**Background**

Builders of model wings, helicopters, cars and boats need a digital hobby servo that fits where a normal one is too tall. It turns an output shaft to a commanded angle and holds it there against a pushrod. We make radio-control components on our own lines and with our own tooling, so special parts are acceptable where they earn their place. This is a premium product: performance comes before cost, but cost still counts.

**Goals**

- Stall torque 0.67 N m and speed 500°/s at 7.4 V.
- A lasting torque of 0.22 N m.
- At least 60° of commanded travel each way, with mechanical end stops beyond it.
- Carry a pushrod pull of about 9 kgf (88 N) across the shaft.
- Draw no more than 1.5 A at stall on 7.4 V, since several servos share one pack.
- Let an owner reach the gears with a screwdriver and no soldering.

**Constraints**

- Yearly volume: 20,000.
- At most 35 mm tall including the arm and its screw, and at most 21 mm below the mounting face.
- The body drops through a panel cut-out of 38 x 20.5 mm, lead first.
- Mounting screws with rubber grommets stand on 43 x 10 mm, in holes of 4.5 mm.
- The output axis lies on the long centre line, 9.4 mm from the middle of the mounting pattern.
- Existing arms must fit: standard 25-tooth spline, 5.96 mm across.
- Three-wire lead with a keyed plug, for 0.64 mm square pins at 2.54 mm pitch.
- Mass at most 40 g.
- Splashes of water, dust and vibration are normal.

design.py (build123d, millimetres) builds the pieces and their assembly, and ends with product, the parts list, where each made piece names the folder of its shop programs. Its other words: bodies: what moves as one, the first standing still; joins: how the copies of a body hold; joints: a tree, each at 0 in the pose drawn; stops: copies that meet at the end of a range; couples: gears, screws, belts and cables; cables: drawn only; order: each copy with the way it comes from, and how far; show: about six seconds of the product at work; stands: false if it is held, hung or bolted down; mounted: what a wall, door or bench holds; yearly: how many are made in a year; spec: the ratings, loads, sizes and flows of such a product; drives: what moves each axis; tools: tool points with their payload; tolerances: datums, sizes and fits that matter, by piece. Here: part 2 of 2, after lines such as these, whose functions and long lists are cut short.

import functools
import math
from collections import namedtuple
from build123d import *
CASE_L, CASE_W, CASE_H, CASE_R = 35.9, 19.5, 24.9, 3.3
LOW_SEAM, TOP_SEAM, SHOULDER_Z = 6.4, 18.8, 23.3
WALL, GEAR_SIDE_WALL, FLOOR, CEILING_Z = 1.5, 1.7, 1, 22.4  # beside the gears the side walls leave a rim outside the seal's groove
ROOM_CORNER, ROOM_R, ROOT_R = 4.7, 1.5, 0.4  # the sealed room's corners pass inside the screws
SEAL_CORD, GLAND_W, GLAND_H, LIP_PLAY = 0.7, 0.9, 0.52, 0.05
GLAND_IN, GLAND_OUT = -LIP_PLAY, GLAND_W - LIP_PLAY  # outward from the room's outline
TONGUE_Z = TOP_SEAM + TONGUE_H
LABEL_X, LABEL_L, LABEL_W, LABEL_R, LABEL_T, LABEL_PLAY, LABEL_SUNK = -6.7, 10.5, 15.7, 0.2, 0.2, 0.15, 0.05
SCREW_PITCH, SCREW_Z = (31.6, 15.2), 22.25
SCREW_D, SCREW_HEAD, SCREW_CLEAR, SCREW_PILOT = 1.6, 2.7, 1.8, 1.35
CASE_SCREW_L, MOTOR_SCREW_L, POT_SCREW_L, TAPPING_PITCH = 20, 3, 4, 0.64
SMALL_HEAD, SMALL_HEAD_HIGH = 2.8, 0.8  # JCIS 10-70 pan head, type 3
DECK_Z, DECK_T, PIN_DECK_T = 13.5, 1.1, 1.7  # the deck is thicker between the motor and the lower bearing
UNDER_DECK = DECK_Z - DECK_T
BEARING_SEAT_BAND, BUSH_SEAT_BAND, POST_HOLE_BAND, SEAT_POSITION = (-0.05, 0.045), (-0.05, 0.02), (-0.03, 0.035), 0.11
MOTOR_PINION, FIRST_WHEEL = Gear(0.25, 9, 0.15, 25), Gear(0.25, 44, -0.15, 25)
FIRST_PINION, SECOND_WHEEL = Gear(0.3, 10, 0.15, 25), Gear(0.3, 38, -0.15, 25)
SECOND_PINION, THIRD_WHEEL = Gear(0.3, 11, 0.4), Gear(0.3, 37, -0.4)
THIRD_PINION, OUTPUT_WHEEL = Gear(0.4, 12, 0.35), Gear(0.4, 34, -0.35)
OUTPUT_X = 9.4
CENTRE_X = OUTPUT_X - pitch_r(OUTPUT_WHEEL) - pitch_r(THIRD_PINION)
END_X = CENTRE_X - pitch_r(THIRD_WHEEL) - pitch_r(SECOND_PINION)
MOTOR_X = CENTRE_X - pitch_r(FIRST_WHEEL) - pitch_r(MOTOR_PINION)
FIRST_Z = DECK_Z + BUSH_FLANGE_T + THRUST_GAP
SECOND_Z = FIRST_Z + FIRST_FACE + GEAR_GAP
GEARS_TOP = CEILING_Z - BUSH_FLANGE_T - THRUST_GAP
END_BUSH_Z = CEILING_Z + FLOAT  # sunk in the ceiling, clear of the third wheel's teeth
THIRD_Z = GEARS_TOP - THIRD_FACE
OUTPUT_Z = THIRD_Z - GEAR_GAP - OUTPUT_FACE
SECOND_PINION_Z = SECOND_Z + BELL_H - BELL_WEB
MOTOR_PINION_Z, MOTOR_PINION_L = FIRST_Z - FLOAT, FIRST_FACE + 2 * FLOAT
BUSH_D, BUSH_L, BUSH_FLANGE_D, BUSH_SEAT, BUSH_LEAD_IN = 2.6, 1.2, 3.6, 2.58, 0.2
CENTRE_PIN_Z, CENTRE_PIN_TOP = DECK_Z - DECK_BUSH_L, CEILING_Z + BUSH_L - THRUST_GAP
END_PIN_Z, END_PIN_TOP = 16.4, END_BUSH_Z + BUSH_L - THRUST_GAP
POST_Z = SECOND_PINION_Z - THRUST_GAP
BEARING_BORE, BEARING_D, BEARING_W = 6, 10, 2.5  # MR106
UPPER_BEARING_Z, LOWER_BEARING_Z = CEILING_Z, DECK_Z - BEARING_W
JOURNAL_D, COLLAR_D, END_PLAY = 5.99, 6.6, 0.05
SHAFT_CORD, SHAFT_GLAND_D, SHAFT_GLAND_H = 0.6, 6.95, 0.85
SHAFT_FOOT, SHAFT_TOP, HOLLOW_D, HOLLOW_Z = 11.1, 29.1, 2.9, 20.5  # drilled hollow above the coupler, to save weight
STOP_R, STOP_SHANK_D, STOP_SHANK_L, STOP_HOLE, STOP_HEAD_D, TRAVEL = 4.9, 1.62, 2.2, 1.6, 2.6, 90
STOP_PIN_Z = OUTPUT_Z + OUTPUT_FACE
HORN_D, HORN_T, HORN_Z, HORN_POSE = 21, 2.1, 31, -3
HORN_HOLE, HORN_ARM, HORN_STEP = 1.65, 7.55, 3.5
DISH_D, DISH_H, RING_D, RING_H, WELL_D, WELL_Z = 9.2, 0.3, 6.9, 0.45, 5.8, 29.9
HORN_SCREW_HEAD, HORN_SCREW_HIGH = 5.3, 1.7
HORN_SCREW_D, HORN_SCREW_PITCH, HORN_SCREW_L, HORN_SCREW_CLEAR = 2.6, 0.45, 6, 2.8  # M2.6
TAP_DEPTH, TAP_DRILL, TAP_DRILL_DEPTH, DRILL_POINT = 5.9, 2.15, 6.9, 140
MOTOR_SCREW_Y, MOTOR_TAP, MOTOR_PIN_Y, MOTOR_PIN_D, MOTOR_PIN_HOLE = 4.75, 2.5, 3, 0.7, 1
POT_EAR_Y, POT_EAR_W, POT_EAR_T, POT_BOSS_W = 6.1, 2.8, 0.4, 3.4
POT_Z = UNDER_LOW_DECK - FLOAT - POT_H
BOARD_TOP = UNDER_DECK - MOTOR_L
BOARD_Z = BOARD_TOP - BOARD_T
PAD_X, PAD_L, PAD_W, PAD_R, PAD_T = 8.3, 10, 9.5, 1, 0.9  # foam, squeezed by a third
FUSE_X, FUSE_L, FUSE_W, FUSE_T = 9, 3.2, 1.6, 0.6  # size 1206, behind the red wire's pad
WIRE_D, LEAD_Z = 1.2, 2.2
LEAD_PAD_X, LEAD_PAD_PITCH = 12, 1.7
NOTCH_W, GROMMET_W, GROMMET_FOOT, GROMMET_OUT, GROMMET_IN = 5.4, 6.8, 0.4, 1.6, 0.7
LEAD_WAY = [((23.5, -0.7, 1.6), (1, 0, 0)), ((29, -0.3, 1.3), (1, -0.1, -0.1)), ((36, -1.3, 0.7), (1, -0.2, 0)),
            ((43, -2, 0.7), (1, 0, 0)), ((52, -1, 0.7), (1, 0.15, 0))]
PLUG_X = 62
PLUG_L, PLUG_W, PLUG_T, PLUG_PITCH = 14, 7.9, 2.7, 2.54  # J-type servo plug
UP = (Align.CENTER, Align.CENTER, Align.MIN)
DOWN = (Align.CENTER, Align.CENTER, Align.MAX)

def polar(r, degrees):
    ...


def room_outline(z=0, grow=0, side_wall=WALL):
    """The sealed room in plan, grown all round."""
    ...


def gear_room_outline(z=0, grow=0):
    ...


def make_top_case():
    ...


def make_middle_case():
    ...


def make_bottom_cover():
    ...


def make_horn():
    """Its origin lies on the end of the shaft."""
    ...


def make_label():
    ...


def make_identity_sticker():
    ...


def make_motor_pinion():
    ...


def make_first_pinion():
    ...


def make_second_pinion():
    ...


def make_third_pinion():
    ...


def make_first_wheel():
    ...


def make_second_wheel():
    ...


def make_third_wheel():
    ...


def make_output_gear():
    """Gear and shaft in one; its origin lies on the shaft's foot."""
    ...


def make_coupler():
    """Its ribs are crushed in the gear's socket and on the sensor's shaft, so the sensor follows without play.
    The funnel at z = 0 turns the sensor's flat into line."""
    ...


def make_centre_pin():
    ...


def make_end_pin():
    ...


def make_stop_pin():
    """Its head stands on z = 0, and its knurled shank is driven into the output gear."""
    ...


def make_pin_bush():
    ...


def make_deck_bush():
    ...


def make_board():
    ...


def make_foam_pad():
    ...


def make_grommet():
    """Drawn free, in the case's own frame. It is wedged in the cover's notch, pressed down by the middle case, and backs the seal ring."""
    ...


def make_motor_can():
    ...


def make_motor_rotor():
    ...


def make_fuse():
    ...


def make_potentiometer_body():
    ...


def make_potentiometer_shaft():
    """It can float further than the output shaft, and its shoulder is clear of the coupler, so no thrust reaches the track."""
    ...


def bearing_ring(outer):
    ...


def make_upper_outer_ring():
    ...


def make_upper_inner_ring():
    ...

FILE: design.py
def make_lower_outer_ring():
    return bearing_ring(True)


def make_lower_inner_ring():
    return bearing_ring(False)


def lying_ring(outline):
    """An O-ring as it lies, stretched along the middle of its gland; drawn with its free section."""
    path = outline(grow=GLAND_IN + GLAND_W / 2).face().outer_wire()
    with BuildPart() as ring:
        with BuildSketch(Plane(origin=path @ 0, z_dir=path % 0)):
            Circle(SEAL_CORD / 2)
        sweep(path=path)
    return ring.part


def make_case_seal():
    return lying_ring(room_outline)


def make_gear_room_seal():
    return lying_ring(gear_room_outline)


def make_shaft_seal():
    with BuildPart() as ring:
        Torus((JOURNAL_D + SHAFT_GLAND_D) / 4, SHAFT_CORD / 2)
    return ring.part


def cross_screw(d, length, head, high, rim):
    """A pan head screw with a cross recess; the head bears on z = 0."""
    with BuildPart() as screw:
        with BuildSketch(Plane.XZ):
            with BuildLine():
                Polyline((0, high), (0, -length), (0.35 * d, -length), (d / 2, 0.15 * d - length), (d / 2, 0), (head / 2, 0), (head / 2, rim))
                TangentArc((0, high), (head / 2, rim), tangent=(1, 0))
            make_face()
        revolve(axis=Axis.Z)
        fillet(screw.edges().filter_by(GeomType.CIRCLE).filter_by_position(Axis.Z, rim - 0.01, rim + 0.01), 0.1 * head)
        for plane in (Plane.XZ, Plane.YZ):
            with BuildSketch(plane):
                Polygon((-0.3 * head, high), (-0.1 * head, 0.15 * high), (0.1 * head, 0.15 * high), (0.3 * head, high), align=None)
            extrude(amount=0.07 * head, both=True, mode=Mode.SUBTRACT)
        with Locations((0, 0, high)):
            Cone(0.08 * head, 0.17 * head, 0.85 * high, align=DOWN, mode=Mode.SUBTRACT)
    return screw.part


def make_case_screw():
    return cross_screw(SCREW_D, CASE_SCREW_L, SCREW_HEAD, 1.3, 0.8)


def make_motor_screw():
    return cross_screw(SCREW_D, MOTOR_SCREW_L, SMALL_HEAD, SMALL_HEAD_HIGH, 0.5)


def make_sensor_screw():
    return cross_screw(SCREW_D, POT_SCREW_L, SMALL_HEAD, SMALL_HEAD_HIGH, 0.5)


def make_horn_screw():
    return cross_screw(HORN_SCREW_D, HORN_SCREW_L, HORN_SCREW_HEAD, HORN_SCREW_HIGH, 0.7)


def make_plug_housing():
    """The wires enter at x = 0."""
    with BuildPart() as housing:
        Box(PLUG_L, PLUG_W, PLUG_T, align=(Align.MIN, Align.CENTER, Align.CENTER))
        with Locations((PLUG_L, -PLUG_W / 2, PLUG_T / 2)):  # key rib, on the signal side
            Box(PLUG_L - 4, 1.1, 0.8, align=Align.MAX)
        chamfer(housing.faces().sort_by(Axis.X)[-1].edges(), 0.25)
        with GridLocations(0, PLUG_PITCH, 1, 3):
            Box(PLUG_L - 1, 1.7, 1.7, align=(Align.MIN, Align.CENTER, Align.CENTER), mode=Mode.SUBTRACT)
            Box(PLUG_L, 1, 1, align=(Align.MIN, Align.CENTER, Align.CENTER), mode=Mode.SUBTRACT)
            with Locations((PLUG_L - 5.5, 0, 0)):  # windows for the contacts' latches
                Box(3, 1.4, PLUG_T, align=UP, mode=Mode.SUBTRACT)
    return housing.part


def make_plug_contact():
    with BuildPart() as contact:
        with Locations((2, 0, 0)):
            Box(PLUG_L - 3, 1.7, 1.7, align=(Align.MIN, Align.CENTER, Align.CENTER))
            Box(4, WIRE_D + 0.1, WIRE_D + 0.1, align=(Align.MIN, Align.CENTER, Align.CENTER), mode=Mode.SUBTRACT)
        with Locations((PLUG_L, 0, 0)):  # takes a 0.64 square pin
            Box(7, 0.64, 0.64, align=(Align.MAX, Align.CENTER, Align.CENTER), mode=Mode.SUBTRACT)
    return contact.part


def meshed(turn, gear, mate, toward):
    """The turn at which mate, standing in the direction toward, has its teeth in the gaps of gear."""
    return (toward + 180 - (180 - (toward - turn) * gear.teeth) / mate.teeth) % (360 / mate.teeth)


THIRD_TURN = meshed(HORN_POSE, OUTPUT_WHEEL, THIRD_PINION, 180)
SECOND_TURN = meshed(THIRD_TURN, THIRD_WHEEL, SECOND_PINION, 180)
FIRST_TURN = meshed(SECOND_TURN, SECOND_WHEEL, FIRST_PINION, 0)
MOTOR_TURN = meshed(FIRST_TURN, FIRST_WHEEL, MOTOR_PINION, 180)


def at(x, z, turn=0, y=0):
    return Location((x, y, z), (0, 0, turn))


FLIP = Location((0, 0, 0), (180, 0, 0))
SEAL_Z = GLAND_H / 2
SHAFT_SEAL_Z = UPPER_BEARING_Z + BEARING_W + SHAFT_GLAND_H - SHAFT_CORD / 2 - 0.02
PLUG = at(PLUG_X, PLUG_T / 2)

if __name__ == "__main__":
    pin_bush, case_screw = make_pin_bush(), make_case_screw()
    motor_screw, sensor_screw, contact = make_motor_screw(), make_sensor_screw(), make_plug_contact()
    assembly = Compound(children=[
        Location() * make_middle_case(),  # Middle case-1
        Location() * make_top_case(),  # Top case-1
        Location() * make_bottom_cover(),  # Bottom cover-1
        at(LABEL_X, CASE_H - LABEL_T - LABEL_SUNK) * make_label(),  # Label-1
        at(0, LABEL_SUNK) * make_identity_sticker(),  # Identity sticker-1
        *[place * at(0, SCREW_Z, 25) * case_screw for place in GridLocations(*SCREW_PITCH, 2, 2)],  # Case screw
        at(0, LOW_SEAM - SEAL_Z) * make_case_seal(),  # Case seal-1
        at(0, TONGUE_Z + SEAL_Z) * make_gear_room_seal(),  # Gear room seal-1
        at(OUTPUT_X, SHAFT_SEAL_Z) * make_shaft_seal(),  # Shaft seal-1
        at(MOTOR_X, UNDER_DECK) * make_motor_can(),  # Motor can-1
        at(MOTOR_X, UNDER_DECK) * make_motor_rotor(),  # Motor rotor-1
        *[at(MOTOR_X, DECK_Z, y=side * MOTOR_SCREW_Y) * motor_screw for side in (-1, 1)],  # Motor screw
        at(MOTOR_X, MOTOR_PINION_Z, MOTOR_TURN) * make_motor_pinion(),  # Motor pinion-1
        at(CENTRE_X, FIRST_Z, FIRST_TURN) * make_first_wheel(),  # First wheel-1
        at(CENTRE_X, FIRST_Z, FIRST_TURN) * make_first_pinion(),  # First pinion-1
        at(END_X, SECOND_Z, SECOND_TURN) * make_second_wheel(),  # Second wheel-1
        at(END_X, SECOND_PINION_Z, SECOND_TURN) * make_second_pinion(),  # Second pinion-1
        at(CENTRE_X, THIRD_Z, THIRD_TURN) * make_third_wheel(),  # Third wheel-1
        at(CENTRE_X, GEARS_TOP, THIRD_TURN) * FLIP * make_third_pinion(),  # Third pinion-1
        at(OUTPUT_X, SHAFT_FOOT, HORN_POSE) * make_output_gear(),  # Output gear-1
        at(OUTPUT_X, STOP_PIN_Z, HORN_POSE) * at(STOP_R, 0) * make_stop_pin(),  # Stop pin-1
        at(CENTRE_X, CENTRE_PIN_Z) * make_centre_pin(),  # Centre pin-1
        at(END_X, END_PIN_Z) * make_end_pin(),  # End pin-1
        at(CENTRE_X, DECK_Z) * make_deck_bush(),  # Deck bush-1
        *[at(x, z) * FLIP * pin_bush for x, z in ((CENTRE_X, CEILING_Z), (END_X, END_BUSH_Z))],  # Pin bush
        at(OUTPUT_X, UPPER_BEARING_Z) * make_upper_outer_ring(),  # Upper outer ring-1
        at(OUTPUT_X, UPPER_BEARING_Z) * make_upper_inner_ring(),  # Upper inner ring-1
        at(OUTPUT_X, LOWER_BEARING_Z) * make_lower_outer_ring(),  # Lower outer ring-1
        at(OUTPUT_X, LOWER_BEARING_Z) * make_lower_inner_ring(),  # Lower inner ring-1
        at(OUTPUT_X, SHAFT_FOOT, HORN_POSE) * make_coupler(),  # Coupler-1
        at(OUTPUT_X, POT_Z) * make_potentiometer_body(),  # Potentiometer body-1
        at(OUTPUT_X, POT_Z, HORN_POSE) * make_potentiometer_shaft(),  # Potentiometer shaft-1
        *[at(OUTPUT_X, POT_Z, y=side * POT_EAR_Y) * FLIP * sensor_screw for side in (-1, 1)],  # Sensor screw
        at(0, BOARD_Z) * make_board(),  # Board-1
        at(FUSE_X, BOARD_TOP) * make_fuse(),  # Fuse-1
        at(PAD_X, FLOOR) * make_foam_pad(),  # Foam pad-1
        Location() * make_grommet(),  # Grommet-1
        at(OUTPUT_X, SHAFT_TOP, HORN_POSE) * make_horn(),  # Horn-1
        at(OUTPUT_X, WELL_Z, HORN_POSE) * make_horn_screw(),  # Horn screw-1
        PLUG * make_plug_housing(),  # Plug housing-1
        *[PLUG * at(0, 0, y=k * PLUG_PITCH) * contact for k in (-1, 0, 1)],  # Plug contact
    ])


def lead_wire(k, colour):
    """One wire of the flat lead: from its pad, through the grommet and over the table to its contact."""
    ahead = (1, 0, 0)
    way = [((LEAD_PAD_X, k * LEAD_PAD_PITCH, BOARD_TOP + WIRE_D / 3), ahead),
           *[((x, k * WIRE_D, LEAD_Z), ahead) for x in (CASE_L / 2 - WALL - GROMMET_IN, CASE_L / 2 + GROMMET_OUT)],
           *[((x, y + k * WIRE_D, z), heading) for (x, y, z), heading in LEAD_WAY],
           *[((x, k * PLUG_PITCH, PLUG_T / 2), ahead) for x in (PLUG_X - 1, PLUG_X + 3)]]
    return {"d": WIRE_D, "finish": colour + " plastic", "through": [["case", list(p), list(d)] for p, d in way]}


def thread(d, pitch, start, end, male=True):
    return {"male": male, "d": d, "pitch": pitch, "from": list(start), "to": list(end)}


def screw(name, finish, d, pitch, length):
    return {"bought": name, "material": "steel", "finish": finish, "threads": [thread(d, pitch, (0, 0, 0), (0, 0, -length))]}


def hinge(name, body, x, z, **more):
    return {"name": name, "type": "hinge", "on": "case", "moves": body, "at": [x, 0, z], "axis": [0, 0, 1], **more}


def mesh(follows, drive, pinion, wheel, between):
    return {"follows": follows, "drive": drive, "ratio": -wheel.teeth / pinion.teeth, "between": between}


def put(*copies, way=1, travel=30):
    return {"put": list(copies), "from": [0, 0, way], "travel": travel}


def seat_limits(*seats):
    """A case is measured from the upper seam and its first two seats. seats: (x, z, band) of each."""
    return {"datums": [[0, CASE_W / 2 - ROOT_R, TOP_SEAM], *[[x, 0, z] for x, z, band in seats[:2]]],
            "features": [{"at": [x, 0, z], "size": list(band), "position": SEAT_POSITION} for x, z, band in seats]}


NYLON = {"material": "PA6-GF30", "finish": "#38383a plastic"}
GEAR_STEEL = {"material": "alloy steel 42CrMo4", "finish": "blackened steel"}
PINION_STEEL = {"material": "case-hardening steel 16MnCr5", "finish": "blackened steel"}
PIN_STEEL = {"material": "bearing steel 100Cr6", "finish": "steel"}
BRASS = {"material": "brass C360", "finish": "brass"}
NITRILE = {"material": "rubber NBR", "finish": "black rubber"}
MOTOR = "coreless motor 15 x 10, knurled shaft 1, 7.4 V, 17000 rpm, 5.7 mN m and 1.38 A at stall"
SENSOR = "servo potentiometer 9 mm, 5k linear, 220 deg, D shaft 2.4, board pins, supplied at mid travel"
BEARING = {"bought": "ball bearing MR106, 6 x 10 x 2.5, clearance MC5, greased", "material": "bearing steel", "finish": "steel"}
SERVO_PLUG = "servo plug J type, 3 crimp contacts at 2.54 mm, keyed, 3 A"
TORQUE = 0.67
ROD_HOLE = [OUTPUT_X + polar(HORN_ARM, HORN_POSE - 90)[0], polar(HORN_ARM, HORN_POSE - 90)[1], HORN_Z]

product = {
    "name": "Low-profile digital servo",
    "yearly": 20000,
    "pieces": {
        "Top case": {"folder": "top_case", **NYLON},
        "Middle case": {"folder": "middle_case", **NYLON},
        "Bottom cover": {"folder": "bottom_cover", **NYLON},
        "Horn": {"folder": "horn", **NYLON},
        "Label": {"folder": "label", "material": "PET", "finish": "#48484a plastic"},
        "Identity sticker": {"folder": "identity_sticker", "material": "PET", "finish": "white plastic"},
        "Motor pinion": {"folder": "motor_pinion", **BRASS},
        "First wheel": {"folder": "first_wheel", "material": "acetal (POM)", "finish": "white plastic"},
        "First pinion": {"folder": "first_pinion", **GEAR_STEEL},
        "Second wheel": {"folder": "second_wheel", "material": "phosphor bronze", "finish": "bronze"},
        "Second pinion": {"folder": "second_pinion", **PINION_STEEL},
        "Third wheel": {"folder": "third_wheel", **GEAR_STEEL},
        "Third pinion": {"folder": "third_pinion", **PINION_STEEL},
        "Output gear": {"folder": "output_gear", "material": "stainless steel 420", "finish": "stainless steel",
                        "threads": [thread(HORN_SCREW_D, HORN_SCREW_PITCH, (0, 0, SHAFT_TOP - SHAFT_FOOT), (0, 0, SHAFT_TOP - SHAFT_FOOT - TAP_DEPTH), False)]},
        "Stop pin": {"folder": "stop_pin", **GEAR_STEEL},
        "Centre pin": {"folder": "centre_pin", **PIN_STEEL},
        "End pin": {"folder": "end_pin", **PIN_STEEL},
        "Pin bush": {"folder": "pin_bush", **BRASS},
        "Deck bush": {"folder": "deck_bush", **BRASS},
        "Coupler": {"folder": "coupler", "material": "acetal (POM)", "finish": "white plastic"},
        "Board": {"folder": "board", "material": "FR4", "finish": "green"},
        "Foam pad": {"folder": "foam_pad", "material": "foam", "finish": "dark grey foam"},
        "Grommet": {"folder": "grommet", **NITRILE},
        "Motor can": {"bought": MOTOR, "material": "steel, nickel plated", "finish": "nickel", "grams": 7.6,
                      "threads": [thread(SCREW_D, 0.35, (0, y, 0), (0, y, -MOTOR_TAP), False) for y in (-MOTOR_SCREW_Y, MOTOR_SCREW_Y)]},
        "Motor rotor": {"bought": MOTOR, "material": "copper", "finish": "copper", "grams": 1},
        "Potentiometer body": {"bought": SENSOR, "material": "pbt, glass-filled", "finish": "black plastic", "grams": 0.8},
        "Potentiometer shaft": {"bought": SENSOR, "material": "brass", "finish": "nickel", "grams": 0.23},
        "Fuse": {"bought": "chip fuse 1206, 2 A, slow", "material": "FR4", "finish": "white plastic", "grams": 0.01},
        "Upper outer ring": {**BEARING, "grams": 0.33},
        "Upper inner ring": {**BEARING, "grams": 0.22},
        "Lower outer ring": {**BEARING, "grams": 0.33},
        "Lower inner ring": {**BEARING, "grams": 0.22},
        "Case seal": {"bought": "O-ring 27 x 0.7, NBR 50", **NITRILE},
        "Gear room seal": {"bought": "O-ring 27 x 0.7, NBR 50", **NITRILE},
        "Shaft seal": {"bought": "O-ring 5.8 x 0.6, NBR 70", **NITRILE},
        "Case screw": screw("pan head tapping screw for plastics 1.6 x 20, cross recess PH0", "chrome", SCREW_D, -TAPPING_PITCH, CASE_SCREW_L),
        "Sensor screw": screw("pan head tapping screw for plastics 1.6 x 4, cross recess PH0", "zinc steel", SCREW_D, -TAPPING_PITCH, POT_SCREW_L),
        "Motor screw": screw("pan head screw M1.6 x 3, cross recess PH0, with locking patch", "zinc steel", SCREW_D, 0.35, MOTOR_SCREW_L),
        "Horn screw": screw("binding head screw M2.6 x 6, cross recess PH1, black nickel, with locking patch", "dark steel", HORN_SCREW_D, HORN_SCREW_PITCH, HORN_SCREW_L),
        "Plug housing": {"bought": SERVO_PLUG, "material": "PA6", "finish": "black plastic", "grams": 0.2},
        "Plug contact": {"bought": SERVO_PLUG, "material": "phosphor bronze", "finish": "gold", "grams": 0.07},
    },
    "bodies": {
        "case": ["Middle case-1"],
        "output": ["Output gear-1", "Stop pin-1", "Horn-1", "Horn screw-1", "Coupler-1", "Potentiometer shaft-1", "Upper inner ring-1", "Lower inner ring-1"],
        "third gear": ["Third wheel-1", "Third pinion-1"],
        "second gear": ["Second wheel-1", "Second pinion-1"],
        "first gear": ["First wheel-1", "First pinion-1"],
        "rotor": ["Motor rotor-1", "Motor pinion-1"],
    },
    "joins": [
        ["Label-1", "Top case-1", "glue"],
        ["Identity sticker-1", "Bottom cover-1", "glue"],
        ["Motor pinion-1", "Motor rotor-1", "press"],
        ["First wheel-1", "First pinion-1", "overmould"],
        ["Second wheel-1", "Second pinion-1", "press"],
        ["Third wheel-1", "Third pinion-1", "press"],
        ["Stop pin-1", "Output gear-1", "press"],
        ["Coupler-1", "Output gear-1", "press"],
        ["Coupler-1", "Potentiometer shaft-1", "press"],
        ["Horn-1", "Output gear-1", "press"],
        ["Lower outer ring-1", "Middle case-1", "press"],
        ["Upper outer ring-1", "Top case-1", "press"],
        ["End pin-1", "Middle case-1", "press"],
        ["Deck bush-1", "Middle case-1", "press"],
        ["Centre pin-1", "Deck bush-1", "press"],
        ["Pin bush-1", "Top case-1", "press"],
        ["Pin bush-2", "Top case-1", "press"],
        ["Board-1", "Motor can-1", "solder"],
        ["Board-1", "Potentiometer body-1", "solder"],
        ["Fuse-1", "Board-1", "solder"],
        ["Foam pad-1", "Bottom cover-1", "glue"],
    ],
    "joints": [
        hinge("output", "output", OUTPUT_X, OUTPUT_Z, range=[-TRAVEL - HORN_POSE, TRAVEL - HORN_POSE]),  # stop to stop; the usual pulses ask for 60 each way
        hinge("third gear", "third gear", CENTRE_X, THIRD_Z),
        hinge("second gear", "second gear", END_X, SECOND_PINION_Z),
        hinge("first gear", "first gear", CENTRE_X, FIRST_Z),
        hinge("rotor", "rotor", MOTOR_X, UNDER_DECK),
    ],
    "stops": [{"joint": "output", "at": side * TRAVEL - HORN_POSE, "between": ["Stop pin-1", "Top case-1"]} for side in (-1, 1)],
    "couples": [
        mesh("third gear", "output", THIRD_PINION, OUTPUT_WHEEL, ["Third pinion-1", "Output gear-1"]),
        mesh("second gear", "third gear", SECOND_PINION, THIRD_WHEEL, ["Second pinion-1", "Third wheel-1"]),
        mesh("first gear", "second gear", FIRST_PINION, SECOND_WHEEL, ["First pinion-1", "Second wheel-1"]),
        mesh("rotor", "first gear", MOTOR_PINION, FIRST_WHEEL, ["Motor pinion-1", "First wheel-1"]),
    ],
    # Teeth, pins, bores and thrust faces run in lithium-soap PAO grease, NLGI 2, which acetal and nitrile bear: 0.2 g in all.
    # 5.7 mN m x 177 x 0.68 for the greased train = 0.69 N m at stall; 17000 rpm / 177 = 576 degrees a second before drag. The lasting torque is an estimate.
    "drives": [{"joint": "output", "by": ["Motor can-1", "Motor rotor-1"], "rated": 0.22, "peak": TORQUE, "speed": 500, "brake": False}],
    "tools": [{"on": "Horn-1", "at": ROD_HOLE, "payload_kg": 9}],  # no weight, but a rod's pull at stall in the middle hole (6.8 kgf cm)
    # VBAT: 6.0 to 7.4 V (8.4 V at the limit), 1.39 A at stall, from the receiver by the plug (3 A) and the red and black wires (0.14 mm2) to J1, then through fuse F1 (2 A, slow).
    # +3V3: regulator U2 from VBAT, 10 mA, for the controller U1 and the potentiometer.
    # Motor: bridge Q1 to Q4 (5 A) on VBAT, switched by U1, its high sides through Q5 and Q6. The motor's pins are soldered in at M1.
    # U1 reads VBAT through a divider and holds the motor's mean voltage to 7.4 V.
    # Potentiometer: its three pins are soldered in at RV1, the wiper to U1's converter. Command: white wire, through R7 and clamp D1 to U1.
    # There is no brake or stop button: U1's program cuts a lasting stall back, and taking the supply away ends the drive.
    "cables": [lead_wire(1, "black"), lead_wire(0, "red"), lead_wire(-1, "white")],
    "order": [
        put("Middle case-1"),
        put("Deck bush-1", "End pin-1"),
        put("Centre pin-1"),
        put("Lower outer ring-1", "Lower inner ring-1"),
        {"group": "motor", "steps": [put("Motor can-1", "Motor rotor-1"), put("Motor pinion-1")]},
        put("@motor", way=-1),
        put("Motor screw-1", "Motor screw-2"),
        put("Potentiometer body-1", "Potentiometer shaft-1", way=-1),
        put("Sensor screw-1", "Sensor screw-2", way=-1),
        {"group": "board", "steps": [put("Board-1"), put("Fuse-1")]},
        put("@board", way=-1),
        put("Case seal-1", way=-1),
        put("Grommet-1", way=-1),  # it comes on the lead, which is soldered to the board
        {"group": "bottom", "steps": [put("Bottom cover-1"), put("Identity sticker-1", way=-1), put("Foam pad-1")]},
        put("@bottom", way=-1),
        {"group": "first gear", "steps": [put("First pinion-1"), put("First wheel-1", way=-1)]},  # the wheel is moulded on
        put("@first gear"),  # both pins are greased first, and each gear as it goes in
        {"group": "second gear", "steps": [put("Second wheel-1"), put("Second pinion-1")]},
        put("@second gear"),
        {"group": "output gear", "steps": [put("Output gear-1"), put("Stop pin-1"), put("Coupler-1", way=-1)]},
        put("@output gear"),  # its stop pin points the way of the sensor's flat
        {"group": "third gear", "steps": [put("Third pinion-1"), put("Third wheel-1")]},
        put("@third gear"),
        {"group": "top", "steps": [put("Top case-1"), put("Pin bush-1", "Pin bush-2", way=-1), put("Gear room seal-1", "Shaft seal-1", way=-1),
                                   put("Upper outer ring-1", "Upper inner ring-1", way=-1)]},
        put("@top"),  # the dowels enter before the tongue and the pins do
        put(*[f"Case screw-{n}" for n in range(1, 5)]),
        put("Label-1"),
        put("Horn-1"),
        put("Horn screw-1"),
        put("Plug housing-1", *[f"Plug contact-{n}" for n in range(1, 4)]),  # the plug comes crimped on the lead, before it is soldered
    ],
    "show": [{"move": {"output": 63}, "seconds": 1}, {"move": {"output": -57}, "seconds": 1.6}, {"move": {"output": 33}, "seconds": 1.2},
             {"move": {"output": -27}, "seconds": 1}, {"move": {"output": 0}, "seconds": 1}],
    "tolerances": {
        "Top case": seat_limits((OUTPUT_X, UPPER_BEARING_Z + BEARING_W / 2, BEARING_SEAT_BAND), (END_X, END_BUSH_Z + BUSH_L / 2, BUSH_SEAT_BAND),
                                (CENTRE_X, CEILING_Z + BUSH_L / 2, BUSH_SEAT_BAND)),
        "Middle case": seat_limits((OUTPUT_X, LOWER_BEARING_Z + BEARING_W / 2, BEARING_SEAT_BAND), (END_X, (END_PIN_Z + POST_Z) / 2, POST_HOLE_BAND),
                                   (CENTRE_X, DECK_Z - DECK_T / 2, BUSH_SEAT_BAND)),
    },
    "stands": False,
    "mounted": ["Top case-1"],
    "spec": {"grams": 32, "size": [None, HORN_D, None], "volts": 7.4, "watts": 10.3,
             "loads": [{"joint": "output", "newton_metres": TORQUE}]},
}
